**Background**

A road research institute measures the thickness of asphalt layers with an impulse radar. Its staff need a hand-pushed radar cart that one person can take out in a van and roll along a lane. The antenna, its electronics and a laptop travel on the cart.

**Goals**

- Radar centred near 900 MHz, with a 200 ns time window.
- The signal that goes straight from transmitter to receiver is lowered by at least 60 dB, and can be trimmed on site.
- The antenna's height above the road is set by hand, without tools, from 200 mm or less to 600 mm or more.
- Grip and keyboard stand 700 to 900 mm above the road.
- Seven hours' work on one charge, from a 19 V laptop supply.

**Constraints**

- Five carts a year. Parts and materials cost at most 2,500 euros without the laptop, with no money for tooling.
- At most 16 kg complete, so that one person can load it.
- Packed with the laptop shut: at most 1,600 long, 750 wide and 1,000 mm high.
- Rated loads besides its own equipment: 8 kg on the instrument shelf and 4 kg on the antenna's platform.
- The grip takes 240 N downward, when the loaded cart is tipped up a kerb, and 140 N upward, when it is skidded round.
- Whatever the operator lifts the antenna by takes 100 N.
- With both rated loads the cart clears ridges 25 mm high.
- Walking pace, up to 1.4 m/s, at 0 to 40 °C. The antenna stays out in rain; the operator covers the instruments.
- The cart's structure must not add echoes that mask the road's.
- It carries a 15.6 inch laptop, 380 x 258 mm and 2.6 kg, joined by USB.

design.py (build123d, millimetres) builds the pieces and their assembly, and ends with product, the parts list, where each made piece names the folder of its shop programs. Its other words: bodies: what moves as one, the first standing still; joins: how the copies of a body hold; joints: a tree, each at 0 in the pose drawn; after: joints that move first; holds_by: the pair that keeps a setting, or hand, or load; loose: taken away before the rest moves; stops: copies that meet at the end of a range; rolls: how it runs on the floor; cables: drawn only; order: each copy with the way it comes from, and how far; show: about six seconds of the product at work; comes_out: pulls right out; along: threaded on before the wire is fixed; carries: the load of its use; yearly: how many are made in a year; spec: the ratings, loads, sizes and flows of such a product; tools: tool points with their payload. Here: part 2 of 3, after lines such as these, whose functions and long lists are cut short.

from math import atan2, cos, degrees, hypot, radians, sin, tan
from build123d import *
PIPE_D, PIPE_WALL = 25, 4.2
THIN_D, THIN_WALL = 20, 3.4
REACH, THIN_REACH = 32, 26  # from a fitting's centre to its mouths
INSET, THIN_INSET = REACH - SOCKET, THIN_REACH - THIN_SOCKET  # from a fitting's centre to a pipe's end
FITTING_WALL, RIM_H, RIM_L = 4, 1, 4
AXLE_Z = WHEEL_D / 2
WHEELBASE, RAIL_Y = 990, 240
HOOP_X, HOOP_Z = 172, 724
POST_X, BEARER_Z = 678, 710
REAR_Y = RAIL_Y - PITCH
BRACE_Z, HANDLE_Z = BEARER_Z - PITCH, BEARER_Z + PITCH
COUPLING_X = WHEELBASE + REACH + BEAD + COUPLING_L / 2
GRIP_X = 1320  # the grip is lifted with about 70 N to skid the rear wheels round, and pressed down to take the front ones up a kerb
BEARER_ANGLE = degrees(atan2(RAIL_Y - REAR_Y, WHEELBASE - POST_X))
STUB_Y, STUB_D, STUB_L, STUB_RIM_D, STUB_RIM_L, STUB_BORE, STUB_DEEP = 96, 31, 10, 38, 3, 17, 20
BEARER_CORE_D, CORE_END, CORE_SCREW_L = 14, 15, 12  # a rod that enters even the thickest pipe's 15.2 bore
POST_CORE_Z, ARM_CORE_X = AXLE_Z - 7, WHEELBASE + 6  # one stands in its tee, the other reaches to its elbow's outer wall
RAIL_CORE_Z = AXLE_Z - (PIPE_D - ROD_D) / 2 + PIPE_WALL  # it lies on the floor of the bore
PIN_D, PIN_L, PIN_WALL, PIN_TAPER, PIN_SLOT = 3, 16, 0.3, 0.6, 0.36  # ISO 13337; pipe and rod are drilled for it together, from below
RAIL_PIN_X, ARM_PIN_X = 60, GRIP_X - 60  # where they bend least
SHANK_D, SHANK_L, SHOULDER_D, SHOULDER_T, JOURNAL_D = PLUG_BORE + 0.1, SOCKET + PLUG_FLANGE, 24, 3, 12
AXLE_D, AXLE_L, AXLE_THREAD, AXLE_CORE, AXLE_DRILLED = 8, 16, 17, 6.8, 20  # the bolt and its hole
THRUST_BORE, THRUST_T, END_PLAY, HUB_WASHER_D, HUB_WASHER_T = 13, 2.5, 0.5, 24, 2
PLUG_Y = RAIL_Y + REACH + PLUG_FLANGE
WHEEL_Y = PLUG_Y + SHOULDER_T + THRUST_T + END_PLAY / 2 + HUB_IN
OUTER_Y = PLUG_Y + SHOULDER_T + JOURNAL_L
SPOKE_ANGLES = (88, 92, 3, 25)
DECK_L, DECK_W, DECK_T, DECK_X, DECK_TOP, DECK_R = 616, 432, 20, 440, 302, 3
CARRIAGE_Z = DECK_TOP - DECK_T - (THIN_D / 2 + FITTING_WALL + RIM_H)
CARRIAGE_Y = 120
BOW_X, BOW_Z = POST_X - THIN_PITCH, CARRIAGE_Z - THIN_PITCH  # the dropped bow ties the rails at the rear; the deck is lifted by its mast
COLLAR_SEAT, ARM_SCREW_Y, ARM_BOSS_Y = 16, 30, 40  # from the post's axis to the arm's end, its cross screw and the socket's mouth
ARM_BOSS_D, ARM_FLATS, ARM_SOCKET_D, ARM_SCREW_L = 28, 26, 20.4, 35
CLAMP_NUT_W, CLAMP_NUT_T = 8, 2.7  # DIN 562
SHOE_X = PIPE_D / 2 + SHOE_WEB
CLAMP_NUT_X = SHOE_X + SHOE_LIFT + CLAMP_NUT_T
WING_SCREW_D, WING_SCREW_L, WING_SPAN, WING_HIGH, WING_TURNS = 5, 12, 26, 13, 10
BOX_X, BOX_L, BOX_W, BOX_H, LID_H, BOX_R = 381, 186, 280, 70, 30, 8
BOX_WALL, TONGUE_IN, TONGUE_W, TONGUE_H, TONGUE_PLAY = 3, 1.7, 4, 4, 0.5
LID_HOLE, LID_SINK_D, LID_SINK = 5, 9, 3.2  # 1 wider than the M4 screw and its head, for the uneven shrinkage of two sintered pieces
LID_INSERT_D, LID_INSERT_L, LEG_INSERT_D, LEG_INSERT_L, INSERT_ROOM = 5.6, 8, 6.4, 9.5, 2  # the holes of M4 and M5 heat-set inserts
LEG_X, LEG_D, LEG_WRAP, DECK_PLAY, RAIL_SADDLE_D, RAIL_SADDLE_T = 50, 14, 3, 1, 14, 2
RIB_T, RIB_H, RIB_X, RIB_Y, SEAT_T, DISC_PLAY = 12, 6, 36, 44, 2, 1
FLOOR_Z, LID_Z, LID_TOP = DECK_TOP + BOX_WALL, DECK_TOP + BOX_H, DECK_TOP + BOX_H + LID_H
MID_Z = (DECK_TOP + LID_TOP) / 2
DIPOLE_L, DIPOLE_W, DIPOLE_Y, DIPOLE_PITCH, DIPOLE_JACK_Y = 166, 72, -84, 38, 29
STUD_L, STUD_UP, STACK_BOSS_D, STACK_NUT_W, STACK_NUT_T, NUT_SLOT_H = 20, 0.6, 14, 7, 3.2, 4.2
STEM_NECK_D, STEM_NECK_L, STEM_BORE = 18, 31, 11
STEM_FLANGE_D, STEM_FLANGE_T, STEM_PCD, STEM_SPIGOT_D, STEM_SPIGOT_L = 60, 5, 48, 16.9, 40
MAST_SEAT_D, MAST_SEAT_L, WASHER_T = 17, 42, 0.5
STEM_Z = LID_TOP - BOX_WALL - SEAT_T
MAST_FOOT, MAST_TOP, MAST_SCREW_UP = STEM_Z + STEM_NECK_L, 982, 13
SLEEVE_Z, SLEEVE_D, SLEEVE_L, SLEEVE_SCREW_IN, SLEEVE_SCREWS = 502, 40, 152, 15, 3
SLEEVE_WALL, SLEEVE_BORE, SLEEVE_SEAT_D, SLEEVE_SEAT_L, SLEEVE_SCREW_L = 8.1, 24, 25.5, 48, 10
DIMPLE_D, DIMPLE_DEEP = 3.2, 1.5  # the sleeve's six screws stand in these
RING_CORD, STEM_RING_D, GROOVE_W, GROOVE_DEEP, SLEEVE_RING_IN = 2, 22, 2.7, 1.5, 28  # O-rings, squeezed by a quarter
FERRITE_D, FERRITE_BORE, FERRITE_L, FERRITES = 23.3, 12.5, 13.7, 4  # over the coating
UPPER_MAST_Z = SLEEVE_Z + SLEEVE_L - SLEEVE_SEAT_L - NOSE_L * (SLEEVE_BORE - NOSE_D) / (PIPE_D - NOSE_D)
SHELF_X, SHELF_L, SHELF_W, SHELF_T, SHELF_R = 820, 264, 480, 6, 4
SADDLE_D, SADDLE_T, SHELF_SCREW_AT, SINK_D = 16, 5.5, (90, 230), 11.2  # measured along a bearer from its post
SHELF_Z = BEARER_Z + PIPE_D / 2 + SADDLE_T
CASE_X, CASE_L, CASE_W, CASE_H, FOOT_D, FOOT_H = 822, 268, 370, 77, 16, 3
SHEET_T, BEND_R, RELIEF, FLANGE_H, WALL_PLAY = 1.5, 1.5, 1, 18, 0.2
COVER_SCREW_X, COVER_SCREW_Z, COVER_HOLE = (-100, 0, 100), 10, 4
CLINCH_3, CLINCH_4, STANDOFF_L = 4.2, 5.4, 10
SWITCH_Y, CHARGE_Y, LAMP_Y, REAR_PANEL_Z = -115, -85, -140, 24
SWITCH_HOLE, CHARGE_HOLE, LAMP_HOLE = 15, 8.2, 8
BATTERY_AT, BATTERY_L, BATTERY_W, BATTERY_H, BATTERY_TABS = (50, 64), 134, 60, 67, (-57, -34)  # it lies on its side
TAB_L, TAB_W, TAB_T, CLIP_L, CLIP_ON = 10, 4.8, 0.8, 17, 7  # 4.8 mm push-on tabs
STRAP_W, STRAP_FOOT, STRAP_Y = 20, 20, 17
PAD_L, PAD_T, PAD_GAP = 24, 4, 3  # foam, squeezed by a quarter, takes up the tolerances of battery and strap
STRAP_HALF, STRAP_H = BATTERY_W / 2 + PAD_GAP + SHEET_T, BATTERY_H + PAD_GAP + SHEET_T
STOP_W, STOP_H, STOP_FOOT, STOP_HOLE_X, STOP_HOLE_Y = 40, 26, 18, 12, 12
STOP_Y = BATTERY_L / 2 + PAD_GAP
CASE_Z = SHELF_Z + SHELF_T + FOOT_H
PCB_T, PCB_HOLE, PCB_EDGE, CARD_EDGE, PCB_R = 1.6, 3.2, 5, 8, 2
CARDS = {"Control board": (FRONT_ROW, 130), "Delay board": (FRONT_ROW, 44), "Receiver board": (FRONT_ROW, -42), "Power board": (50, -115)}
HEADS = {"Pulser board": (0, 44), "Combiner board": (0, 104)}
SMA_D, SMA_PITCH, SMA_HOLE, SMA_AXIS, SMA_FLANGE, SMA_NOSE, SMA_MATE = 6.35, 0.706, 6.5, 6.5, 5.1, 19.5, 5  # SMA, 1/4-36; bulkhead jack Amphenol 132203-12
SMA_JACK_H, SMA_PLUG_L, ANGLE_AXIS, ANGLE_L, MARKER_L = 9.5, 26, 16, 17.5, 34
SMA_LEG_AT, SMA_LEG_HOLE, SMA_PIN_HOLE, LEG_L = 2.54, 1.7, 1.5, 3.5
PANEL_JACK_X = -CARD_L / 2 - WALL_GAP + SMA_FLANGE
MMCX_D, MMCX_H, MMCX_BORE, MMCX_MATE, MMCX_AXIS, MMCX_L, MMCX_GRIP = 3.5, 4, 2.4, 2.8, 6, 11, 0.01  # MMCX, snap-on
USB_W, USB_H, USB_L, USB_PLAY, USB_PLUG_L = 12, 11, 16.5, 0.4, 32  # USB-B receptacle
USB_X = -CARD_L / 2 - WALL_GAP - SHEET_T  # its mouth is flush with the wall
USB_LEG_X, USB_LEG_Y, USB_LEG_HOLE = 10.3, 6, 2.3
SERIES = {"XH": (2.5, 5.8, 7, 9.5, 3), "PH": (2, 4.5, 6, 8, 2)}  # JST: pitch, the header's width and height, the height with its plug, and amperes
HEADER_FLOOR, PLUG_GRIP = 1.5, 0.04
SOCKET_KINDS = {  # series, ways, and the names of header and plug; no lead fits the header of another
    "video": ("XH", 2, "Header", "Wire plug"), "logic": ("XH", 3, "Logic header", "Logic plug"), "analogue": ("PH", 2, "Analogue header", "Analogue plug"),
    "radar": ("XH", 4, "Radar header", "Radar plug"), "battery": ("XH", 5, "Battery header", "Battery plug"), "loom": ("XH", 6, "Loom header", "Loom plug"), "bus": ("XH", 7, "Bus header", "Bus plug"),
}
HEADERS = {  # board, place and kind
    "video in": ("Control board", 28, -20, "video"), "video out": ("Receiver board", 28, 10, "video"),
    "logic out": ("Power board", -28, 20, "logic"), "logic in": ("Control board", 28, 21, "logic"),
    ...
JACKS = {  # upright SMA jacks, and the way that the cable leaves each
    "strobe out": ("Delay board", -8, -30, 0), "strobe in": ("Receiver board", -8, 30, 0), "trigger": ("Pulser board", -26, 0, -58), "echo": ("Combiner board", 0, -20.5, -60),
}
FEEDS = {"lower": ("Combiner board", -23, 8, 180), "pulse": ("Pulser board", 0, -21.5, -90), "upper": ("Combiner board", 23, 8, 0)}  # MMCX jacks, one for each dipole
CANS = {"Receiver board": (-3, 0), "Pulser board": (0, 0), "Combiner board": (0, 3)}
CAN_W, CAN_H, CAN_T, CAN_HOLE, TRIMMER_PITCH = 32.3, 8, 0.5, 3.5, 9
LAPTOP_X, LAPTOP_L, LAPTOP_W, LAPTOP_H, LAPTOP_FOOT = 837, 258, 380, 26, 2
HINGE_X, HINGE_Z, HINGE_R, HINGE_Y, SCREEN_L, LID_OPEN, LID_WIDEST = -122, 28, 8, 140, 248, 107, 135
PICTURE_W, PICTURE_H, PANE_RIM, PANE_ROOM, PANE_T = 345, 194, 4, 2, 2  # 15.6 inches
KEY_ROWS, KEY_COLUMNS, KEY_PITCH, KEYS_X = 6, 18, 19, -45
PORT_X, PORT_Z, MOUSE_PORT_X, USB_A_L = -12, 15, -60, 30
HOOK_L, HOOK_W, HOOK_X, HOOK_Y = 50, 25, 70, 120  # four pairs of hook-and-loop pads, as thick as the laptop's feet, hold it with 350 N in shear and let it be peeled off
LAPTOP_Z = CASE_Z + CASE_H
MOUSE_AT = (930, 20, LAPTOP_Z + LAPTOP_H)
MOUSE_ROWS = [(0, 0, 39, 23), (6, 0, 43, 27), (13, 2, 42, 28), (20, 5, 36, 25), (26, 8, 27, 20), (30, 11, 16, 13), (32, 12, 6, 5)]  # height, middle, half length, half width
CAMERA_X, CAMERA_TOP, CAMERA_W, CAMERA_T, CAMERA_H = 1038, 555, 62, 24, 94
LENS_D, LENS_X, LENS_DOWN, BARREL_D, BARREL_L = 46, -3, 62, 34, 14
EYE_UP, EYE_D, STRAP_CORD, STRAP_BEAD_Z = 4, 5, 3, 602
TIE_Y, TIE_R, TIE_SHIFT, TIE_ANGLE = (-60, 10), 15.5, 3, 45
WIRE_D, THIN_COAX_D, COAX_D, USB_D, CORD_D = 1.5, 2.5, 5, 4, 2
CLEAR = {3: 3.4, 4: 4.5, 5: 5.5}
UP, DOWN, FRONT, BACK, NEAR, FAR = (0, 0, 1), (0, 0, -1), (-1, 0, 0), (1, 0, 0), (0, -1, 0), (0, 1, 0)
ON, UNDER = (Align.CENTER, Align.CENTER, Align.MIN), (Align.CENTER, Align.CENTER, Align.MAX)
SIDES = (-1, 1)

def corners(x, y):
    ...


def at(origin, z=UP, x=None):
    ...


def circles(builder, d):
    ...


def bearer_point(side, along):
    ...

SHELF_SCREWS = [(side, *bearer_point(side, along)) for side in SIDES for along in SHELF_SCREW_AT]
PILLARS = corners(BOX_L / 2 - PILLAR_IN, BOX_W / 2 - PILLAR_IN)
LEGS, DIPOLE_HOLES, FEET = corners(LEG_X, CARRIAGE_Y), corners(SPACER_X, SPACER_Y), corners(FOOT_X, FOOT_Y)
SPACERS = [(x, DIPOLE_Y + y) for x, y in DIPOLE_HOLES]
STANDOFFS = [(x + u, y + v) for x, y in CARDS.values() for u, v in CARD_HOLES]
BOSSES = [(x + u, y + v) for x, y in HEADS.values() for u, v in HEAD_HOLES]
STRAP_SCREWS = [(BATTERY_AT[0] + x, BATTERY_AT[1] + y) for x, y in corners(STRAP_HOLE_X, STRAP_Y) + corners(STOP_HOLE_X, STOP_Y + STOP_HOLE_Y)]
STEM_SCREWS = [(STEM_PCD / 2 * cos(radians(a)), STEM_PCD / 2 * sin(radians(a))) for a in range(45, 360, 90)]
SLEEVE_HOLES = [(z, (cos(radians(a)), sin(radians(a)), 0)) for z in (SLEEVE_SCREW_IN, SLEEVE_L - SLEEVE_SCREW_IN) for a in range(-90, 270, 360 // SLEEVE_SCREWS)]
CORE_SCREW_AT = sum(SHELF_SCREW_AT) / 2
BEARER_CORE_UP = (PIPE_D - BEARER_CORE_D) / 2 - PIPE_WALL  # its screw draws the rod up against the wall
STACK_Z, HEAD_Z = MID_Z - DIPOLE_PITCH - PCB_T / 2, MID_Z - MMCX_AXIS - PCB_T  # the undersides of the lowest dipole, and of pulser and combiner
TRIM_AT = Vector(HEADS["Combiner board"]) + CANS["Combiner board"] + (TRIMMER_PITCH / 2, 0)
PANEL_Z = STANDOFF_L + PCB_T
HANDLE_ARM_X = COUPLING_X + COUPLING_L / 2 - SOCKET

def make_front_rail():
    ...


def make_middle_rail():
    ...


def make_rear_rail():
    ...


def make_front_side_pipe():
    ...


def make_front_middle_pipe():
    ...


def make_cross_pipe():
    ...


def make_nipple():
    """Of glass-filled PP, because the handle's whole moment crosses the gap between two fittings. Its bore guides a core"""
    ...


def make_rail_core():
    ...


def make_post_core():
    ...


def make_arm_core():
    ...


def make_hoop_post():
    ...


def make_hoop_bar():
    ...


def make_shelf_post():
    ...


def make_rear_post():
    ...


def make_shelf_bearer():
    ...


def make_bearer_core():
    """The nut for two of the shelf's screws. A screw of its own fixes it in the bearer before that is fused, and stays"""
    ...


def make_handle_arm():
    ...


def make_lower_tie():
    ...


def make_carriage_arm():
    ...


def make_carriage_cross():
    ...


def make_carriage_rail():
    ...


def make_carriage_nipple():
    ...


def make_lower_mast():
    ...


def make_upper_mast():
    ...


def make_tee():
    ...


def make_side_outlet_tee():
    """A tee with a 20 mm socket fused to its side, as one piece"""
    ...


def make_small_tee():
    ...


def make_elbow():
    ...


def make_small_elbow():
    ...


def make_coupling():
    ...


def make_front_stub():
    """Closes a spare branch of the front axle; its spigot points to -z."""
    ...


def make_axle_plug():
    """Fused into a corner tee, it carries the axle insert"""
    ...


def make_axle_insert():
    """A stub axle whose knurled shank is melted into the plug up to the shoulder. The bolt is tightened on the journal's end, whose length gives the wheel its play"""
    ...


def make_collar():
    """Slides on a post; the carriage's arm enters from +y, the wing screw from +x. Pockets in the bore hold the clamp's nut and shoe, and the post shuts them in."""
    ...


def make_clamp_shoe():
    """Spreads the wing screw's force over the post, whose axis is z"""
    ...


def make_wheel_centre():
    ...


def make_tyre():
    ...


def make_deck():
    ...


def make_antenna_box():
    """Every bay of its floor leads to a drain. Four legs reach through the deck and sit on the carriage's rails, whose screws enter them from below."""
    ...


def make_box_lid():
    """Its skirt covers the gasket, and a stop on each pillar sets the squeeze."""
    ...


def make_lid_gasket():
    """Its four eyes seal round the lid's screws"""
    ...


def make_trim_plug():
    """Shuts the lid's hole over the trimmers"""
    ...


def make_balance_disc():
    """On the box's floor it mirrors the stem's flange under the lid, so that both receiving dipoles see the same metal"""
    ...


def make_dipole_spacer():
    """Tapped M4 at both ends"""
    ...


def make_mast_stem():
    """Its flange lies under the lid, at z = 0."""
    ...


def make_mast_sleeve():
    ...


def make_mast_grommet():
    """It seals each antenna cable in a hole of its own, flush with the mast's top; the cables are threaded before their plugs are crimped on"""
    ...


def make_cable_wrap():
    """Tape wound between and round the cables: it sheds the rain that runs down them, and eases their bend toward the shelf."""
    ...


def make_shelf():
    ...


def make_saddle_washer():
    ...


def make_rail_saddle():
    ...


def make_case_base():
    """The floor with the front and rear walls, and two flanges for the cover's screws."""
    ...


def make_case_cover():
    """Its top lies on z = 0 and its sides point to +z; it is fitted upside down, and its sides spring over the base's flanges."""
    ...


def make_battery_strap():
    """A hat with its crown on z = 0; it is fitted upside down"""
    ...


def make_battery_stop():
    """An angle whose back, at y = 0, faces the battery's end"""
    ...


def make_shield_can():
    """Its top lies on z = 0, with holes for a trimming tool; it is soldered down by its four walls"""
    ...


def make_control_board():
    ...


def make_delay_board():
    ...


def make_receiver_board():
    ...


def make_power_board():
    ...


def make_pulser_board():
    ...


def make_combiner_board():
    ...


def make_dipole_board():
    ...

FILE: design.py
# ---------------------------------------------------------------- bought electrical parts


def make_battery():
    with BuildPart() as battery:
        Box(BATTERY_W, BATTERY_L, BATTERY_H, align=ON)
        fillet(battery.edges().filter_by(Axis.X), 2)
        with Locations(*[(-BATTERY_W / 2, y, BATTERY_H / 2) for y in BATTERY_TABS]):
            Box(4, 10, 8)
            Box(2 * TAB_L, TAB_W, TAB_T)
    return battery.part


def make_battery_pad():
    with BuildPart() as pad:
        Box(PAD_L, STRAP_W, PAD_T, align=ON)
    return pad.part


def make_battery_clip():
    """An insulated push-on receptacle; its wire leaves along +z."""
    with BuildPart() as clip:
        Box(TAB_W + 2.2, TAB_T + 2.7, CLIP_L, align=ON)
        Box(TAB_W, TAB_T - PLUG_GRIP, CLIP_ON, align=ON, mode=Mode.SUBTRACT)
    return clip.part


def barbs(r, depth):
    """Two sprung catches that stand behind the case's wall."""
    with BuildPart() as catches:
        with BuildSketch(Plane.XZ):
            Polygon((r - 1, -SHEET_T), (r - 1, -depth), (r - 0.3, -depth), (r + 0.5, -SHEET_T), align=None)
            mirror(about=Plane.YZ)
        extrude(amount=1.2, both=True)
    return catches.part


def make_switch_body():
    with BuildPart() as body:
        Cylinder(9, 1.8, align=ON)
        fillet(body.edges().group_by(Axis.Z)[-1], 0.9)
        Cylinder(SWITCH_HOLE / 2 - 0.1, 12, align=UNDER)
        add(barbs(SWITCH_HOLE / 2, 10))
        Sphere(6.3, mode=Mode.SUBTRACT)
        with Locations(*[(0, side * 3.5, -12) for side in SIDES]):
            Box(4.8, 0.8, 7, align=UNDER)
    return body.part


def make_switch_rocker():
    with BuildPart() as rocker:
        Sphere(6.1)
        with Locations(Location((0, 0, 3), (10, 0, 0))):
            Box(20, 20, 10, align=ON, mode=Mode.SUBTRACT)
    return rocker.part


def make_power_lamp():
    with BuildPart() as lamp:
        Cylinder(2.5, 5, align=ON)
        fillet(lamp.edges().sort_by(Axis.Z)[-1], 2)
        Cylinder(5, 1.5, align=ON)
        Cylinder(LAMP_HOLE / 2 - 0.1, 9, align=UNDER)
        add(barbs(LAMP_HOLE / 2, 8))
        with Locations(*[(0, side * 1.25, -9) for side in SIDES]):
            Box(0.6, 0.6, 5, align=UNDER)
    return lamp.part


def make_charging_socket():
    """For a 5.5 x 2.1 barrel plug."""
    with BuildPart() as socket:
        Cylinder(5, 2, align=ON)
        Cylinder(4, 9, align=UNDER)
        with Locations((0, 0, 2)):
            Cylinder(2.85, 9, align=UNDER, mode=Mode.SUBTRACT)
        Cylinder(1, 8, align=UNDER)
        with Locations(*[(0, side * 2.5, -9) for side in SIDES]):
            Box(2, 0.5, 4, align=UNDER)
    return socket.part


def header(kind):
    """A keyed JST header; its pins stand in a row along y."""
    series, ways, *_ = SOCKET_KINDS[kind]
    pitch, wide, high, *_ = SERIES[series]
    with BuildPart() as part:
        Box(wide, (ways + 1) * pitch, high, align=ON)
        add(housing(kind, -PLUG_GRIP), mode=Mode.SUBTRACT)
    return part.part


def housing(kind, more=0):
    series, ways, *_ = SOCKET_KINDS[kind]
    pitch, wide, _, top, _ = SERIES[series]
    with BuildPart() as part:
        with Locations((0, 0, HEADER_FLOOR)):
            Box(wide - 1.6 + more, (ways + 1) * pitch - 1.6, top - HEADER_FLOOR, align=ON)
            with Locations((wide / 2 - 0.5, 0, 1)):
                Box(1, 1.2, top - HEADER_FLOOR - 1, align=ON)  # key
    return part.part


def jack_foot(high):
    with BuildPart() as foot:
        Box(7, 7, high, align=ON)
        with Locations((0, 0), *corners(SMA_LEG_AT, SMA_LEG_AT)):
            Box(0.9, 0.9, LEG_L, align=UNDER)
    return foot.part


def make_panel_jack():
    """A right-angle SMA bulkhead jack; its barrel points to -x."""
    with BuildPart() as jack:
        add(jack_foot(SMA_AXIS + 3.5))
        with Locations(at((0, 0, SMA_AXIS), FRONT)):
            Cylinder(SMA_D / 2, SMA_NOSE, align=ON)
        with Locations(at((-SMA_FLANGE, 0, SMA_AXIS), FRONT)):
            Cylinder(4.6, 1.5, align=UNDER)
    return jack.part


def make_board_jack():
    with BuildPart() as jack:
        add(jack_foot(2))
        Cylinder(SMA_D / 2, SMA_JACK_H, align=ON)
    return jack.part


def coupling_nut():
    with BuildPart() as nut:
        with BuildSketch():
            RegularPolygon(4, 6, major_radius=False)
        extrude(amount=8)
        Cylinder(SMA_D / 2, SMA_MATE, align=ON, mode=Mode.SUBTRACT)
    return nut.part


def make_coax_plug():
    with BuildPart() as plug:
        add(coupling_nut())
        with Locations((0, 0, 8)):
            Cylinder(3.8, 8, align=ON)
            Cylinder(3, SMA_PLUG_L - 8, align=ON)
    return plug.part


def make_angle_plug():
    """Stands on a board jack, from the board's face; its cable leaves along +x."""
    with BuildPart() as plug:
        with Locations((0, 0, SMA_JACK_H - SMA_MATE)):
            add(coupling_nut())
        with Locations((0, 0, ANGLE_AXIS)):
            Box(7, 7, 7)
        with Locations(at((0, 0, ANGLE_AXIS), BACK)):
            Cylinder(3, ANGLE_L, align=ON)
    return plug.part


def make_feed_jack():
    with BuildPart() as jack:
        Box(MMCX_D + 0.5, MMCX_D + 0.5, 1, align=ON)
        Cylinder(MMCX_D / 2, MMCX_H, align=ON)
        with Locations((0, 0, MMCX_H)):
            Cylinder(MMCX_BORE / 2, MMCX_MATE, align=UNDER, mode=Mode.SUBTRACT)
    return jack.part


def make_feed_plug():
    """Stands in a feed jack, from the board's face; its cable leaves along +x."""
    with BuildPart() as plug:
        with Locations((0, 0, MMCX_H)):
            Box(MMCX_D, MMCX_D, 2 * (MMCX_AXIS - MMCX_H), align=ON)
            Cylinder((MMCX_BORE + MMCX_GRIP) / 2, MMCX_MATE, align=UNDER)
        with Locations(at((0, 0, MMCX_AXIS), BACK)):
            Cylinder(1.6, MMCX_L, align=ON)
    return plug.part


def make_cable_sleeve():
    """Shrunk over a plug's ferrule and its cable."""
    with BuildPart() as sleeve:
        Cylinder(3.8, MARKER_L, align=ON)
        Hole(3)
    return sleeve.part


def make_usb_socket():
    """A USB-B receptacle with its mouth at x = 0."""
    with BuildPart() as socket:
        Box(USB_L, USB_W, USB_H, align=(Align.MIN, Align.CENTER, Align.MIN))
        with Locations(at((0, 0, USB_H / 2), FRONT, FAR)):
            Box(8, 7.3, 9, align=UNDER, mode=Mode.SUBTRACT)
        with Locations(*[(USB_LEG_X, side * USB_LEG_Y) for side in SIDES]):
            Box(1.6, 0.6, LEG_L, align=UNDER)
    return socket.part


def usb_plug(shell, grip, length):
    """The shell points to -z and the cable leaves along +z."""
    with BuildPart() as plug:
        Box(*grip, length - 9, align=ON)
        fillet(plug.edges().filter_by(Axis.Z), 2.5)
        with Locations((0, 0, length)):
            Cone(3.4, 2.4, 9, align=UNDER)
        Box(shell[0], shell[1] + PLUG_GRIP, shell[2], align=UNDER)
    return plug.part


def make_usb_b_plug():
    return usb_plug((8, 7.3, 9), (12, 11), USB_PLUG_L)


def make_usb_a_plug():
    return usb_plug((12, 4.5, 12), (16, 8), USB_A_L)


def make_cable_tie():
    """Drawn round the pipe, along z, and the cables that lie on its +x side."""
    with BuildPart() as tie:
        with BuildSketch():
            with Locations((TIE_SHIFT, 0)):
                Circle(TIE_R + 1.2)
                Circle(TIE_R, mode=Mode.SUBTRACT)
        extrude(amount=2.4, both=True)
        with Locations((TIE_SHIFT, -TIE_R - 3, 0)):
            Box(7, 5, 7.5)
    return tie.part


# ---------------------------------------------------------------- laptop, mouse and camera


def make_laptop_base():
    """The operator sits at +x."""
    with BuildPart() as base:
        with BuildSketch(Plane.XY.offset(LAPTOP_FOOT)):
            RectangleRounded(LAPTOP_L, LAPTOP_W, 10)
        extrude(amount=LAPTOP_H - LAPTOP_FOOT)
        chamfer(base.edges().group_by(Axis.Z)[0], 3)
        with BuildSketch(Plane.XZ):  # the underside rises to the front edge
            Polygon((LAPTOP_L / 2 - 22, 0), (LAPTOP_L / 2 + 1, 0), (LAPTOP_L / 2 + 1, LAPTOP_H - 8), align=None)
        extrude(amount=LAPTOP_W, both=True, mode=Mode.SUBTRACT)
        with Locations(*[(x - 8, y) for x, y in corners(100, 160)]):
            Cylinder(7, LAPTOP_FOOT, align=ON)
        with Locations(at((HINGE_X, 0, HINGE_Z), FAR)):
            Cylinder(HINGE_R + 0.5, LAPTOP_W, mode=Mode.SUBTRACT)
        with Locations(*[(HINGE_X, side * HINGE_Y, HINGE_Z) for side in SIDES]):
            Box(8, 24, 12, align=UNDER)
            Cylinder(6, 24, rotation=(90, 0, 0))
            Cylinder(2.5, 40, rotation=(90, 0, 0))
        with BuildSketch(Plane.XY.offset(LAPTOP_H)):
            with Locations((KEYS_X, 0)):
                RectangleRounded(KEY_ROWS * KEY_PITCH + 2, KEY_COLUMNS * KEY_PITCH + 2, 3)
                with GridLocations(KEY_PITCH, KEY_PITCH, KEY_ROWS, KEY_COLUMNS):
                    Rectangle(KEY_PITCH - 3, KEY_PITCH - 3, mode=Mode.SUBTRACT)
            with Locations((KEYS_X + (KEY_ROWS - 1) * KEY_PITCH / 2, -2.5 * KEY_PITCH)):
                Rectangle(KEY_PITCH - 3, 5 * KEY_PITCH - 3, mode=Mode.SUBTRACT)  # space bar
        extrude(amount=-2, mode=Mode.SUBTRACT)
        with BuildSketch(Plane.XY.offset(LAPTOP_H)):  # touch pad and its buttons
            with Locations((52, -55)):
                RectangleRounded(50, 90, 3)
            with Locations((88, -78), (88, -32)):
                RectangleRounded(16, 44, 3)
        extrude(amount=-0.6, mode=Mode.SUBTRACT)
        with Locations((PORT_X, -LAPTOP_W / 2, PORT_Z), (PORT_X + 24, -LAPTOP_W / 2, PORT_Z), (MOUSE_PORT_X, LAPTOP_W / 2, PORT_Z)):
            Box(12, 24, 4.5, mode=Mode.SUBTRACT)  # USB-A ports
        with Locations((PORT_X - 28, -LAPTOP_W / 2, PORT_Z)):
            Box(17, 10, 8, mode=Mode.SUBTRACT)  # monitor port
        with Locations((-82, -LAPTOP_W / 2, PORT_Z)):
            with GridLocations(5, 0, 10, 1):
                Box(2.5, 8, 9, mode=Mode.SUBTRACT)  # fan outlet
    return base.part


def hook_and_loop():
    """Either half of a pair"""
    with BuildPart() as pad:
        Box(HOOK_L, HOOK_W, LAPTOP_FOOT / 2, align=ON)
    return pad.part


def screen_pane(more, z, thick):
    """The picture's outline, grown by so much all round."""
    with BuildPart() as pane:
        with Locations((SCREEN_L / 2 + 8, 0, z)):
            Box(PICTURE_H + 2 * more, PICTURE_W + 2 * more, thick, align=ON)
    return pane.part


def make_laptop_lid():
    """Shut, it runs along +x from its hinge."""
    with BuildPart() as lid:
        with BuildSketch(Plane.XY.offset(-1)) as outline:
            Rectangle(SCREEN_L, LAPTOP_W, align=(Align.MIN, Align.CENTER))
            fillet(outline.vertices().group_by(Axis.X)[-1], 10)
        extrude(amount=HINGE_R + 1)
        fillet(lid.edges().group_by(Axis.Z)[-1].sort_by(Axis.X)[1:], 4)
        Cylinder(HINGE_R - 0.2, LAPTOP_W - 10, rotation=(90, 0, 0))
        with Locations(*[(0, side * HINGE_Y, 0) for side in SIDES]):
            Box(2 * HINGE_R + 4, 24.4, 3 * HINGE_R, mode=Mode.SUBTRACT)
            Cylinder(2.55, 41, rotation=(90, 0, 0), mode=Mode.SUBTRACT)
        add([screen_pane(0, -1, 1), screen_pane(PANE_RIM + PANE_ROOM, 0, PANE_T + PANE_ROOM)], mode=Mode.SUBTRACT)
    return lid.part


def make_laptop_screen():
    return screen_pane(PANE_RIM, 0, PANE_T)


def make_screen_bed():
    """A foam frame round the pane's edge"""
    with BuildPart() as bed:
        add(screen_pane(PANE_RIM + PANE_ROOM, 0, PANE_T + PANE_ROOM))
        add([make_laptop_screen(), screen_pane(-PANE_RIM, PANE_T, PANE_ROOM)], mode=Mode.SUBTRACT)
    return bed.part


def make_mouse():
    """Its nose points to -x."""
    with BuildPart() as mouse:
        for z, x, long, wide in MOUSE_ROWS:
            with BuildSketch(Plane.XY.offset(z)):
                with Locations((x, 0)):
                    Ellipse(long, wide)
        loft()
        with Locations((-27, 0, 14)):
            Box(46, 1, 30, align=ON, mode=Mode.SUBTRACT)  # the gap between the buttons
        with Locations((-19, 0, 18)):
            Cylinder(10, 6, rotation=(90, 0, 0))  # scroll wheel
    return mouse.part


def lens_barrel():
    with BuildPart() as barrel:
        Cylinder(BARREL_D / 2, BARREL_L, align=UNDER)
        with Locations((0, 0, -BARREL_L)):
            Box(BARREL_D + 4, BARREL_D + 4, 3, align=ON)  # sensor plate
    return barrel.part


def make_camera_body():
    """It hangs by the eye at its origin, with the lens toward -y."""
    with BuildPart() as body:
        with Locations((0, 0, -EYE_UP)):
            Box(CAMERA_W, CAMERA_T, CAMERA_H, align=UNDER)
        fillet(body.edges(), 4)
        Cylinder(EYE_D / 2 + 2.5, 3, rotation=(90, 0, 0))
        Cylinder(EYE_D / 2, 3, rotation=(90, 0, 0), mode=Mode.SUBTRACT)
        with Locations(*[at((CAMERA_W / 2, 0, -EYE_UP - down), BACK) for down in (18, 80)]):
            Cylinder(5, 3, align=ON)  # shutter and zoom buttons
        with Locations((15, -CAMERA_T / 2, -EYE_UP - 19)):
            Box(10, 2, 24, mode=Mode.SUBTRACT)  # flash
        with Locations((0, -CAMERA_T / 2, -EYE_UP - 19)):
            Box(5, 4, 22)  # finger rest
        with Locations((0, CAMERA_T / 2, -EYE_UP - 56)):
            Box(46, 1.2, 60, mode=Mode.SUBTRACT)  # display
        with Locations(at((LENS_X, -CAMERA_T / 2, -EYE_UP - LENS_DOWN), NEAR, BACK)):
            add(lens_barrel(), mode=Mode.SUBTRACT)
    return body.part


def make_camera_lens():
    with BuildPart() as lens:
        Cylinder(LENS_D / 2, 4, align=ON)
        chamfer(lens.edges().sort_by(Axis.Z)[-1], 1.5)
        Cylinder(LENS_D / 2 - 6, 6, align=ON)
        add(lens_barrel())
        with Locations((0, 0, 6)):
            Cylinder(LENS_D / 2 - 14, 1, align=UNDER, mode=Mode.SUBTRACT)
    return lens.part


def make_wrist_strap():
    """A loop round the handle's coupling, at the origin, a cord, and a small loop through the camera's eye."""
    loop = PIPE_D / 2 + FITTING_WALL + STRAP_CORD / 2
    thread, small = 0.6, 4
    bead, ring = STRAP_BEAD_Z - HANDLE_Z, CAMERA_TOP + EYE_UP + EYE_D / 2 - thread + small - HANDLE_Z - 0.3
    with BuildPart() as strap:
        Torus(loop, STRAP_CORD / 2, rotation=(0, 90, 0))
        with Locations((0, 0, -loop)):
            Cylinder(STRAP_CORD / 2 - 0.1, -loop - bead, align=UNDER)
        with Locations((0, 0, bead)):
            Cylinder(3, 12)
            Cylinder(thread - 0.1, bead - ring - small, align=UNDER)
        with Locations((0, 0, ring)):
            Torus(small, thread, rotation=(0, 90, 0))
    return strap.part


# ---------------------------------------------------------------- fasteners

PAN_HEADS = {2.9: (5.5, 2.4), 3: (5.6, 2.4), 4: (8, 3.1), 5: (9.5, 3.7)}  # ISO 7045


def pan_screw(d, length, tip=0.35):
    wide, high = PAN_HEADS[d]
    with BuildPart() as screw:
        Cylinder(wide / 2, high, align=ON)
        fillet(screw.edges().sort_by(Axis.Z)[-1], high / 2)
        Cylinder(d / 2, length, align=UNDER)
        chamfer(screw.edges().sort_by(Axis.Z)[0], tip)
        with Locations((0, 0, high)):
            Box(wide / 2, d / 5, high, mode=Mode.SUBTRACT)
            Box(d / 5, wide / 2, high, mode=Mode.SUBTRACT)
    return screw.part


def hexagon(across, high, bore):
    with BuildPart() as nut:
        with BuildSketch():
            RegularPolygon(across / 2, 6, major_radius=False)
            Circle(bore / 2, mode=Mode.SUBTRACT)
        extrude(amount=high)
    return nut.part


def ring(outside, bore, high, align=ON):
    with BuildPart() as part:
        Cylinder(outside / 2, high, align=align)
        Hole(bore / 2)
    return part.part


def make_core_pin():
    with BuildPart() as pin:
        Cylinder(PIN_D / 2, PIN_L, align=UNDER)
        chamfer(circles(pin, PIN_D), PIN_TAPER, PIN_WALL / 2)
        Hole(PIN_D / 2 - PIN_WALL)
        Box(PIN_D, PIN_SLOT, PIN_L, align=(Align.MIN, Align.CENTER, Align.MAX), mode=Mode.SUBTRACT)
    return pin.part


def o_ring(bore):
    with BuildPart() as part:
        Torus((bore + RING_CORD) / 2, RING_CORD / 2)
    return part.part


def make_clamp_nut():
    with BuildPart() as nut:
        Box(CLAMP_NUT_W, CLAMP_NUT_W, CLAMP_NUT_T, align=UNDER)
        Hole(WING_SCREW_D / 2)
    return nut.part


def clinch_nut(d, shank, wide, high):
    with BuildPart() as nut:
        Cylinder(wide / 2, high, align=ON)
        Cylinder(shank / 2, 0.9, align=UNDER)
        Hole(d / 2)
    return nut.part


def make_axle_bolt():
    with BuildPart() as bolt:
        with BuildSketch():
            RegularPolygon(13 / 2, 6, major_radius=False)
        extrude(amount=5.3)
        Cylinder(AXLE_D / 2, AXLE_L, align=UNDER)
        chamfer(bolt.edges().sort_by(Axis.Z)[0], 0.6)
    return bolt.part


def make_wing_screw():
    lobe = WING_SPAN / 6
    with BuildPart() as screw:
        Cone(5.5, 4.5, WING_HIGH / 2, align=ON)
        with BuildSketch(Plane.XZ):
            Polygon((0, 1), (4, 1), (WING_SPAN / 2 - 1.5, WING_HIGH - 2 * lobe + 1.5), (WING_SPAN / 2 - 2 * lobe + 1, WING_HIGH - 2.5), (0, 4), align=None)
            with Locations((WING_SPAN / 2 - lobe, WING_HIGH - lobe)):
                Circle(lobe)
            mirror(about=Plane.YZ)
        extrude(amount=1.3, both=True)
        Cylinder(WING_SCREW_D / 2, WING_SCREW_L, align=UNDER)
        chamfer(screw.edges().group_by(Axis.Z)[0], 0.5)
    return screw.part


def make_shelf_screw():
    with BuildPart() as screw:
        Cylinder(5 / 2, 30, align=UNDER)
        Cone(5 / 2, SINK_D / 2, (SINK_D - 5) / 2, align=UNDER)
        with BuildSketch():
            RegularPolygon(1.5, 6, major_radius=False)
        extrude(amount=-2.2, mode=Mode.SUBTRACT)
    return screw.part


def make_stud():
    with BuildPart() as stud:
        Cylinder(4 / 2, STUD_L, align=UNDER)
        chamfer(stud.edges().filter_by(GeomType.CIRCLE), 0.5)
    return stud.part


# ---------------------------------------------------------------- places

CASE = Pos(CASE_X, 0, CASE_Z)
LAPTOP = Pos(LAPTOP_X, 0, LAPTOP_Z)
LAPTOP_LID = LAPTOP * Location((HINGE_X, 0, HINGE_Z), (0, -LID_OPEN, 0))
BOARDS = {name: CASE * Pos(x, y, STANDOFF_L) for name, (x, y) in CARDS.items()} | {name: Pos(BOX_X + x, y, HEAD_Z) for name, (x, y) in HEADS.items()}
CORNERS = [(x, side) for x in (0, WHEELBASE) for side in SIDES]
POSTS = [(x, way, side) for x, way in ((HOOP_X, -1), (POST_X, 1)) for side in SIDES]
COLLARS = [at((x, side * RAIL_Y, CARRIAGE_Z), (0, 0, -way * side), (way, 0, 0)) for x, way, side in POSTS]
DIPOLES = [Location((BOX_X, DIPOLE_Y, MID_Z + k * DIPOLE_PITCH), (0, turn, 0)) * Pos(0, 0, -PCB_T / 2) for k, turn in ((-1, 0), (0, 0), (1, 180))]  # lower, transmitting and upper
SWITCH, CHARGE, LAMP = (CASE * at((CASE_L / 2, y, REAR_PANEL_Z), BACK, FAR) for y in (SWITCH_Y, CHARGE_Y, LAMP_Y))


def on_board(name, x, y, turn=0):
    return BOARDS[name] * Location((x, y, PCB_T), (0, 0, turn))


def headers(kind):
    return [on_board(*place) for *place, its in HEADERS.values() if its == kind]


def on_axle(x, side, y):
    return at((x, side * y, AXLE_Z), (0, side, 0), BACK)


def along_bearer(side):
    return cos(radians(BEARER_ANGLE)), -side * sin(radians(BEARER_ANGLE)), 0


BATTERY = CASE * Pos(*BATTERY_AT, SHEET_T)
BATTERY_CLIPS = [BATTERY * at((CLIP_ON - TAB_L - BATTERY_W / 2, y, BATTERY_H / 2), FRONT, FAR) for y in BATTERY_TABS]
STRAP_PADS = [at((u * BATTERY_W / 4, 0, BATTERY_H + PAD_GAP), DOWN, BACK) for u in SIDES] + [at((u * (BATTERY_W / 2 + PAD_GAP), 0, BATTERY_H / 2), (-u, 0, 0), UP) for u in SIDES]
MAST_SCREWS = [at((BOX_X + s * PIPE_D / 2, 0, MAST_FOOT + MAST_SCREW_UP), (s, 0, 0)) for s in SIDES]
SLEEVE_TIPS = [at((BOX_X, 0, SLEEVE_Z + z), way) * Pos(0, 0, PIPE_D / 2 - DIMPLE_DEEP) for z, way in SLEEVE_HOLES]
RAIL_SADDLES = [at((BOX_X + x, y, CARRIAGE_Z - THIN_D / 2 - RAIL_SADDLE_T), DOWN, BACK) for x, y in LEGS]
HEAD_JACKS, DIPOLE_JACKS = [on_board(*place) for place in FEEDS.values()], [place * Location((0, DIPOLE_JACK_Y, PCB_T), (0, 0, 90)) for place in DIPOLES]
PANEL_JACKS = [on_board(name, PANEL_JACK_X, 0) for name in ("Delay board", "Receiver board")]
COAX_PLUGS = [place * at((SMA_MATE - SMA_NOSE, 0, SMA_AXIS), FRONT, FAR) for place in PANEL_JACKS]
USB_SOCKET = on_board("Control board", USB_X, 0)
USB_B_PLUG = USB_SOCKET * at((0, 0, USB_H / 2), FRONT, FAR)
DATA_PLUG = LAPTOP * at((PORT_X, -LAPTOP_W / 2, PORT_Z), NEAR, BACK)
MOUSE_PLUG = LAPTOP * at((MOUSE_PORT_X, LAPTOP_W / 2, PORT_Z), FAR, BACK)

if __name__ == "__main__":
    tee_25, elbow_25, tee_20, nipple, cross_pipe = make_tee(), make_elbow(), make_small_tee(), make_nipple(), make_cross_pipe()
    carriage_cross, carriage_nipple, thrust_washer = make_carriage_cross(), make_carriage_nipple(), ring(SHOULDER_D, THRUST_BORE, THRUST_T)
    m3_short, m3_nut, m3_washer = pan_screw(3, 5), clinch_nut(3, CLINCH_3, 6.3, 1.5), ring(7, 3.2, WASHER_T)
    wheel_centre, tyre, elbow_20, stud = make_wheel_centre(), make_tyre(), make_small_elbow(), make_stud()
    assembly = Compound(children=[
        *[at((x, s * RAIL_Y, AXLE_Z), FAR, FRONT if x else BACK) * tee_25 for x, s in CORNERS],  # Tee
        *[at((HOOP_X, s * RAIL_Y, AXLE_Z), BACK, UP) * tee_25 for s in SIDES],  # Tee

        *[at((0, s * STUB_Y, AXLE_Z), FAR, FRONT) * tee_25 for s in SIDES],  # Tee
        *[at((WHEELBASE, s * REAR_Y, AXLE_Z), FAR, UP) * tee_25 for s in SIDES],  # Tee
        *[at((WHEELBASE, s * REAR_Y, BRACE_Z), UP, (0, -s, 0)) * tee_25 for s in SIDES],  # Tee
        *[at((WHEELBASE, s * REAR_Y, BEARER_Z), UP, -Vector(along_bearer(s))) * tee_25 for s in SIDES],  # Tee
        *[at((POST_X, s * RAIL_Y, AXLE_Z), (s, 0, 0), UP) * make_side_outlet_tee() for s in SIDES],  # Side outlet tee
        *[at((HOOP_X, s * RAIL_Y, HOOP_Z), DOWN, (0, -s, 0)) * elbow_25 for s in SIDES],  # Elbow
        *[at((POST_X, s * RAIL_Y, BEARER_Z), DOWN, along_bearer(s)) * elbow_25 for s in SIDES],  # Elbow
        *[at((WHEELBASE, s * REAR_Y, HANDLE_Z), DOWN, BACK) * elbow_25 for s in SIDES],  # Elbow
        *[at((GRIP_X, s * REAR_Y, HANDLE_Z), FRONT, (0, -s, 0)) * elbow_25 for s in SIDES],  # Elbow
        *[at((COUPLING_X, s * REAR_Y, HANDLE_Z), BACK) * make_coupling() for s in SIDES],  # Coupling
        *[at((INSET, s * RAIL_Y, AXLE_Z), BACK, DOWN) * make_front_rail() for s in SIDES],  # Front rail
        *[at((HOOP_X + INSET, s * RAIL_Y, AXLE_Z), BACK) * make_middle_rail() for s in SIDES],  # Middle rail
        *[at((POST_X + INSET, s * RAIL_Y, AXLE_Z), BACK) * make_rear_rail() for s in SIDES],  # Rear rail
        *[at((0, s * (STUB_Y + INSET), AXLE_Z), (0, s, 0)) * make_front_side_pipe() for s in SIDES],  # Front side pipe
        at((0, INSET - STUB_Y, AXLE_Z), FAR) * make_front_middle_pipe(),  # Front middle pipe-1
        *[at((x, INSET - REAR_Y, z), FAR) * cross_pipe for x, z in ((WHEELBASE, AXLE_Z), (WHEELBASE, BRACE_Z), (GRIP_X, HANDLE_Z))],  # Cross pipe
        *[at((WHEELBASE, s * (REAR_Y + INSET), AXLE_Z), (0, s, 0)) * nipple for s in SIDES],  # Nipple
        *[Pos(WHEELBASE, s * REAR_Y, z + INSET) * nipple for z in (BRACE_Z, BEARER_Z) for s in SIDES],  # Nipple
        *[at((WHEELBASE + INSET, s * REAR_Y, HANDLE_Z), BACK) * nipple for s in SIDES],  # Nipple
        at((POST_X, THIN_INSET - RAIL_Y, AXLE_Z), FAR) * make_lower_tie(),  # Lower tie-1
        *[Pos(HOOP_X, s * RAIL_Y, AXLE_Z + INSET) * make_hoop_post() for s in SIDES],  # Hoop post
        at((HOOP_X, INSET - RAIL_Y, HOOP_Z), FAR) * make_hoop_bar(),  # Hoop bar-1
        *[Pos(POST_X, s * RAIL_Y, AXLE_Z + INSET) * make_shelf_post() for s in SIDES],  # Shelf post
        *[Pos(WHEELBASE, s * REAR_Y, AXLE_Z + INSET) * make_rear_post() for s in SIDES],  # Rear post
        *[at((*bearer_point(s, INSET), BEARER_Z), along_bearer(s), UP) * make_shelf_bearer() for s in SIDES],  # Shelf bearer
        *[at((*bearer_point(s, INSET), BEARER_Z + BEARER_CORE_UP), along_bearer(s), UP) * make_bearer_core() for s in SIDES],  # Bearer core
        *[Pos(*bearer_point(s, CORE_SCREW_AT), BEARER_Z + PIPE_D / 2) * pan_screw(3, CORE_SCREW_L) for s in SIDES],  # Core screw
        *[at((HANDLE_ARM_X, s * REAR_Y, HANDLE_Z), BACK, DOWN) * make_handle_arm() for s in SIDES],  # Handle arm
        *[at((0, s * RAIL_Y, RAIL_CORE_Z), BACK, DOWN) * make_rail_core() for s in SIDES],  # Rail core
        *[Pos(WHEELBASE, s * REAR_Y, POST_CORE_Z) * make_post_core() for s in SIDES],  # Post core
        *[at((ARM_CORE_X, s * REAR_Y, HANDLE_Z), BACK, DOWN) * make_arm_core() for s in SIDES],  # Arm core
        *[at((x, s * y, z - PIPE_D / 2), DOWN, BACK) * make_core_pin() for x, y, z in ((RAIL_PIN_X, RAIL_Y, AXLE_Z), (ARM_PIN_X, REAR_Y, HANDLE_Z)) for s in SIDES],  # Core pin
        *[at((-REACH, s * STUB_Y, AXLE_Z), FRONT) * make_front_stub() for s in SIDES],  # Front stub
        *[on_axle(x, s, RAIL_Y + REACH) * make_axle_plug() for x, s in CORNERS],  # Axle plug
        *[on_axle(x, s, PLUG_Y) * make_axle_insert() for x, s in CORNERS],  # Axle insert
        *[on_axle(x, s, y) * thrust_washer for y in (PLUG_Y + SHOULDER_T, OUTER_Y - THRUST_T) for x, s in CORNERS],  # Thrust washer
        *[on_axle(x, s, WHEEL_Y) * Rot(0, 0, a) * wheel_centre for (x, s), a in zip(CORNERS, SPOKE_ANGLES)],  # Wheel centre
        *[on_axle(x, s, WHEEL_Y) * tyre for x, s in CORNERS],  # Tyre
        *[on_axle(x, s, OUTER_Y) * ring(HUB_WASHER_D, 8.4, HUB_WASHER_T) for x, s in CORNERS],  # Hub washer
        *[on_axle(x, s, OUTER_Y + HUB_WASHER_T) * make_axle_bolt() for x, s in CORNERS],  # Axle bolt
        *[place * make_collar() for place in COLLARS],  # Collar
        *[place * make_clamp_shoe() for place in COLLARS],  # Clamp shoe
        *[place * at((CLAMP_NUT_X, 0, 0), BACK, UP) * make_clamp_nut() for place in COLLARS],  # Clamp nut
        *[at((x + way * (SHOE_X + WING_SCREW_L), s * RAIL_Y, CARRIAGE_Z), (way, 0, 0), (0, 1, 1)) * make_wing_screw() for x, way, s in POSTS],  # Wing screw
        *[at((x, s * (CARRIAGE_Y + THIN_INSET), CARRIAGE_Z), (0, s, 0), BACK) * make_carriage_arm() for x, _, s in POSTS],  # Carriage arm
        *[place * at((ARM_FLATS / 2, ARM_SCREW_Y, 0), BACK) * pan_screw(4, ARM_SCREW_L) for place in COLLARS],  # Arm screw
        *[place * at((-ARM_FLATS / 2, ARM_SCREW_Y, 0), FRONT) * hexagon(7, 5, 4) for place in COLLARS],  # Arm nut
        *[at((HOOP_X, s * CARRIAGE_Y, CARRIAGE_Z), FAR, BACK) * tee_20 for s in SIDES],  # Small tee
        *[at((BOW_X, s * CARRIAGE_Y, CARRIAGE_Z), BACK, DOWN) * tee_20 for s in SIDES],  # Small tee
        *[at((BOW_X, s * CARRIAGE_Y, BOW_Z), UP, (0, -s, 0)) * elbow_20 for s in SIDES],  # Small elbow
        *[at((POST_X, s * CARRIAGE_Y, CARRIAGE_Z), FRONT, (0, s, 0)) * elbow_20 for s in SIDES],  # Small elbow
        *[at((x, THIN_INSET - CARRIAGE_Y, z), FAR) * carriage_cross for x, z in ((HOOP_X, CARRIAGE_Z), (BOW_X, BOW_Z))],  # Carriage cross
        *[at((HOOP_X + THIN_INSET, s * CARRIAGE_Y, CARRIAGE_Z), BACK, UP) * make_carriage_rail() for s in SIDES],  # Carriage rail
        *[at((BOW_X + THIN_INSET, s * CARRIAGE_Y, CARRIAGE_Z), BACK) * carriage_nipple for s in SIDES],  # Carriage nipple
        *[Pos(BOW_X, s * CARRIAGE_Y, BOW_Z + THIN_INSET) * carriage_nipple for s in SIDES],  # Carriage nipple
        Pos(DECK_X, 0, DECK_TOP - DECK_T) * make_deck(),  # Deck-1
        Pos(BOX_X, 0, DECK_TOP) * make_antenna_box(),  # Antenna box-1
        *[Pos(BOX_X + x, y, CARRIAGE_Z + THIN_D / 2) * ring(LEG_INSERT_D, 5, LEG_INSERT_L) for x, y in LEGS],  # Leg insert
        *[place * make_rail_saddle() for place in RAIL_SADDLES],  # Rail saddle
        *[place * pan_screw(5, 30) for place in RAIL_SADDLES],  # Deck screw
        *[Pos(BOX_X + x, y, LID_Z + TONGUE_H) * ring(LID_INSERT_D, 4, LID_INSERT_L, UNDER) for x, y in PILLARS],  # Lid insert
        Pos(BOX_X, 0, FLOOR_Z) * ring(STEM_FLANGE_D, STEM_BORE, SEAT_T),  # Disc pad-1
        Pos(BOX_X, 0, FLOOR_Z + SEAT_T + STEM_FLANGE_T) * make_balance_disc(),  # Balance disc-1
        *[at((BOX_X + x, y, FLOOR_Z + NUT_SLOT_H), DOWN, FAR) * hexagon(STACK_NUT_W, STACK_NUT_T, 4) for x, y in SPACERS],  # Stack nut
        *[Pos(BOX_X + x, y, z) * stud for z in (FLOOR_Z + STUD_UP + STUD_L, MID_Z + STUD_L / 2) for x, y in SPACERS],  # Stud
        *[place * make_dipole_board() for place in DIPOLES],  # Dipole board
        *[Pos(BOX_X + x, y, z + PCB_T / 2) * make_dipole_spacer() for z in (MID_Z - DIPOLE_PITCH, MID_Z) for x, y in SPACERS],  # Dipole spacer
        *[Pos(BOX_X + x, y, MID_Z + DIPOLE_PITCH + PCB_T / 2) * pan_screw(4, 12) for x, y in SPACERS],  # Dipole screw
        BOARDS["Pulser board"] * make_pulser_board(),  # Pulser board-1
        BOARDS["Combiner board"] * make_combiner_board(),  # Combiner board-1
        *[place * make_feed_jack() for place in DIPOLE_JACKS + HEAD_JACKS],  # Feed jack
        *[place * make_feed_plug() for place in DIPOLE_JACKS + HEAD_JACKS],  # Feed plug
        *[Pos(BOX_X + x, y, HEAD_Z + PCB_T) * pan_screw(2.9, 9.5, 1) for x, y in BOSSES],  # Boss screw
        Pos(BOX_X, 0, LID_Z + TONGUE_H) * make_lid_gasket(),  # Lid gasket-1
        Pos(BOX_X, 0, LID_Z) * make_box_lid(),  # Box lid-1
        *[Pos(BOX_X + x, y, LID_TOP - LID_SINK) * pan_screw(4, 30) for x, y in PILLARS],  # Lid screw
        Pos(TRIM_AT + (BOX_X, 0, LID_TOP)) * make_trim_plug(),  # Trim plug-1
        Pos(BOX_X, 0, STEM_Z) * make_mast_stem(),  # Mast stem-1
        Pos(BOX_X, 0, STEM_Z + GROOVE_DEEP / 2) * o_ring(STEM_RING_D),  # Stem seal-1
        *[Pos(BOX_X + x, y, LID_TOP) * m3_washer for x, y in STEM_SCREWS],  # Sealing washer
        *[Pos(BOX_X + x, y, LID_TOP + WASHER_T) * pan_screw(3, 10) for x, y in STEM_SCREWS],  # Stem screw
        Pos(BOX_X, 0, MAST_FOOT) * make_lower_mast(),  # Lower mast-1
        *[place * m3_washer for place in MAST_SCREWS],  # Mast washer
        *[place * Pos(0, 0, WASHER_T) * m3_washer for place in MAST_SCREWS],  # Wave washer
        *[place * Pos(0, 0, 2 * WASHER_T) * pan_screw(3, 8) for place in MAST_SCREWS],  # Mast screw
        Pos(BOX_X, 0, SLEEVE_Z) * make_mast_sleeve(),  # Mast sleeve-1
        *[Pos(BOX_X, 0, SLEEVE_Z + SLEEVE_SEAT_L + k * FERRITE_L) * ring(FERRITE_D, FERRITE_BORE, FERRITE_L) for k in range(FERRITES)],  # Ferrite core
        *[place * Pos(0, 0, SLEEVE_SCREW_L) * pan_screw(3, SLEEVE_SCREW_L) for place in SLEEVE_TIPS],  # Sleeve screw
        Pos(BOX_X, 0, SLEEVE_Z + SLEEVE_L - SLEEVE_RING_IN) * o_ring(PIPE_D),  # Sleeve seal-1
        Pos(BOX_X, 0, UPPER_MAST_Z) * make_upper_mast(),  # Upper mast-1
        Pos(BOX_X, 0, MAST_TOP) * make_mast_grommet(),  # Mast grommet-1
        Pos(BOX_X, 0, MAST_TOP) * make_cable_wrap(),  # Cable wrap-1
        *[at((x, y, SHELF_Z), UP, along_bearer(s)) * make_saddle_washer() for s, x, y in SHELF_SCREWS],  # Saddle washer
        Pos(SHELF_X, 0, SHELF_Z) * make_shelf(),  # Shelf-1
        *[Pos(x, y, SHELF_Z + SHELF_T) * make_shelf_screw() for _, x, y in SHELF_SCREWS],  # Shelf screw
        *[CASE * Pos(x, y) * ring(FOOT_D, CLEAR[4], FOOT_H, UNDER) for x, y in FEET],  # Case foot
        *[at((CASE_X + x, y, SHELF_Z), DOWN) * ring(12, 4.3, 1) for x, y in FEET],  # Case washer
        *[at((CASE_X + x, y, SHELF_Z - 1), DOWN) * pan_screw(4, 14) for x, y in FEET],  # Case screw
        CASE * make_case_base(),  # Case base-1
        *[CASE * Pos(x, y, SHEET_T) * clinch_nut(4, CLINCH_4, 7.9, 2) for x, y in FEET],  # Foot nut
        *[CASE * at((x, s * (CASE_W / 2 - 2 * SHEET_T), COVER_SCREW_Z), (0, -s, 0)) * m3_nut for s in SIDES for x in COVER_SCREW_X],  # Press nut
        *[CASE * at((x, y, 0), DOWN) * m3_nut for x, y in STRAP_SCREWS],  # Press nut
        *[CASE * Pos(x, y) * ring(CLINCH_3, 3, STANDOFF_L) for x, y in STANDOFFS],  # Standoff
        BOARDS["Control board"] * make_control_board(),  # Control board-1
        BOARDS["Delay board"] * make_delay_board(),  # Delay board-1
        BOARDS["Receiver board"] * make_receiver_board(),  # Receiver board-1
        BOARDS["Power board"] * make_power_board(),  # Power board-1
        *[CASE * Pos(x, y, PANEL_Z) * pan_screw(3, 6) for x, y in STANDOFFS],  # Board screw
        *[on_board(name, *place) * at((0, 0, CAN_H), DOWN, BACK) * make_shield_can() for name, place in CANS.items()],  # Shield can
        *[place * header("video") for place in headers("video")],  # Header
        *[place * housing("video") for place in headers("video")],  # Wire plug
        *[place * header("logic") for place in headers("logic")],  # Logic header
        *[place * housing("logic") for place in headers("logic")],  # Logic plug
        *[place * header("analogue") for place in headers("analogue")],  # Analogue header
        *[place * housing("analogue") for place in headers("analogue")],  # Analogue plug
        *[place * header("radar") for place in headers("radar")],  # Radar header
        *[place * housing("radar") for place in headers("radar")],  # Radar plug
        *[place * header("battery") for place in headers("battery")],  # Battery header
        *[place * housing("battery") for place in headers("battery")],  # Battery plug
        *[place * header("loom") for place in headers("loom")],  # Loom header
        *[place * housing("loom") for place in headers("loom")],  # Loom plug
        *[place * header("bus") for place in headers("bus")],  # Bus header
        *[place * housing("bus") for place in headers("bus")],  # Bus plug
        *[on_board(*place[:3]) * make_board_jack() for place in JACKS.values()],  # Board jack
        *[on_board(*place) * make_angle_plug() for place in JACKS.values()],  # Angle plug
        *[place * make_panel_jack() for place in PANEL_JACKS],  # Panel jack
        *[place * at((-SMA_FLANGE - SHEET_T, 0, SMA_AXIS), FRONT, FAR) * hexagon(8, 2, SMA_D) for place in PANEL_JACKS],  # Jack nut
        *[place * make_coax_plug() for place in COAX_PLUGS],  # Coax plug
        COAX_PLUGS[0] * Pos(0, 0, 16) * make_cable_sleeve(),  # Trigger sleeve-1
        COAX_PLUGS[1] * Pos(0, 0, 16) * make_cable_sleeve(),  # Echo sleeve-1
        USB_SOCKET * make_usb_socket(),  # USB socket-1
        USB_B_PLUG * make_usb_b_plug(),  # USB-B plug-1
        BATTERY * make_battery(),  # Battery-1
        *[place * make_battery_clip() for place in BATTERY_CLIPS],  # Battery clip
        *[CASE * at((BATTERY_AT[0], BATTERY_AT[1] + s * STRAP_Y, SHEET_T + STRAP_H), DOWN, BACK) * make_battery_strap() for s in SIDES],  # Battery strap
        *[BATTERY * Pos(0, s * STRAP_Y) * place * make_battery_pad() for s in SIDES for place in STRAP_PADS],  # Battery pad
        *[BATTERY * at((0, s * STOP_Y, STOP_H - STRAP_W / 2), (0, -s, 0), BACK) * make_battery_pad() for s in SIDES],  # Battery pad
        *[CASE * at((BATTERY_AT[0], BATTERY_AT[1] + s * STOP_Y, SHEET_T), UP, (s, 0, 0)) * make_battery_stop() for s in SIDES],  # Battery stop
        *[CASE * Pos(x, y, 2 * SHEET_T) * m3_short for x, y in STRAP_SCREWS],  # Strap screw
        SWITCH * make_switch_body(),  # Switch body-1
        SWITCH * make_switch_rocker(),  # Switch rocker-1
        LAMP * make_power_lamp(),  # Power lamp-1
        CHARGE * make_charging_socket(),  # Charging socket-1
        CHARGE * at((0, 0, -SHEET_T), DOWN) * hexagon(11, 2, 8),  # Socket nut-1
        CASE * at((0, 0, CASE_H), DOWN, BACK) * make_case_cover(),  # Case cover-1
        *[CASE * at((x, s * CASE_W / 2, COVER_SCREW_Z), (0, s, 0)) * pan_screw(3, 6) for s in SIDES for x in COVER_SCREW_X],  # Cover screw
        *[LAPTOP * Pos(x, y) * hook_and_loop() for x, y in corners(HOOK_X, HOOK_Y)],  # Hook pad
        *[LAPTOP * Pos(x, y, LAPTOP_FOOT / 2) * hook_and_loop() for x, y in corners(HOOK_X, HOOK_Y)],  # Loop pad
        LAPTOP * make_laptop_base(),  # Laptop base-1
        LAPTOP_LID * make_laptop_lid(),  # Laptop lid-1
        LAPTOP_LID * make_laptop_screen(),  # Laptop screen-1
        LAPTOP_LID * make_screen_bed(),  # Screen bed-1
        DATA_PLUG * make_usb_a_plug(),  # Data plug-1
        MOUSE_PLUG * make_usb_a_plug(),  # Mouse plug-1
        Pos(*MOUSE_AT) * make_mouse(),  # Mouse-1
        Pos(CAMERA_X, -REAR_Y, HANDLE_Z) * make_wrist_strap(),  # Wrist strap-1
        Pos(CAMERA_X, -REAR_Y, CAMERA_TOP + EYE_UP) * make_camera_body(),  # Camera body-1
        at((CAMERA_X + LENS_X, -REAR_Y - CAMERA_T / 2, CAMERA_TOP - LENS_DOWN), NEAR, BACK) * make_camera_lens(),  # Camera lens-1
        *[at((WHEELBASE, y, BRACE_Z), FAR, (-cos(radians(TIE_ANGLE)), 0, -sin(radians(TIE_ANGLE)))) * make_cable_tie() for y in TIE_Y],  # Cable tie
    ])

# ---------------------------------------------------------------- cables


def run(body, points, radius):
    """A cable laid in straights from point to point, with a bend of that radius at each corner."""
    points = [Vector(p) for p in points]
    ways = [(b - a).normalized() for a, b in zip(points, points[1:])]
    marks = [(points[0], ways[0])]
    for corner, before, after in zip(points[1:], ways, ways[1:]):
        back = radius * tan(radians(before.get_angle(after)) / 2)
        marks += [(corner - before * back, before), (corner + after * back, after)]
    marks.append((points[-1], ways[-1]))
    return [[body, list(p), list(way)] for p, way in marks]


def hang(body, points, before, after):
    """A cable that hangs freely through the points, between two stretches that are held."""
    points = [Vector(p) for p in (before[-1][1], *points, after[0][1])]
    free = [[body, list(b), list(((b - a).normalized() + (c - b).normalized()).normalized())] for a, b, c in zip(points, points[1:], points[2:])]
    return before + free + after


def loose(points):
    first, second, before, last = (Vector(points[k]) for k in (0, 1, -2, -1))
    return hang("frame", points[1:-1], [["frame", list(first), list((second - first).normalized())]], [["frame", list(last), list((last - before).normalized())]])


def point(place, x=0, y=0, z=0):
    return (place * Pos(x, y, z)).position


def held(body, place, z, way=1):
    """Where a cable leaves (1) or enters (-1) a plug."""
    return [[body, list(point(place, z=z)), list((point(place, z=1) - place.position) * way)]]


def cable(d, finish, through):
    return {"d": d, "finish": finish, "through": through}


def pin(name, k):
    *place, kind = HEADERS[name]
    series, ways, *_ = SOCKET_KINDS[kind]
    pitch, _, _, top, _ = SERIES[series]
    return point(on_board(*place), y=(k - (ways + 1) / 2) * pitch, z=top)


def ferrule(name, further=0):
    return point(on_board(*JACKS[name]), x=ANGLE_L + further, z=ANGLE_AXIS)


def above(p, high):
    return Vector(p.X, p.Y, CASE_Z + high)


POLES = ((-1, "red plastic"), (1, "black plastic"))
CORES = ("red plastic", "black plastic", "white plastic")


def link(a, b, high, count=2):
    """Wires that arch from the first ways of one board's plug to another's."""
    return [cable(WIRE_D, finish, run("frame", [pin(a, k), above(pin(a, k), high + 2 * k), above(pin(b, k), high + 2 * k), pin(b, k)], 6)) for k, finish in enumerate(CORES[:count], 1)]


def pair(name, first):
    """The two ways of a plug that a pair of wires takes."""
    return {s: pin(name, k) for k, s in enumerate(SIDES, first)}
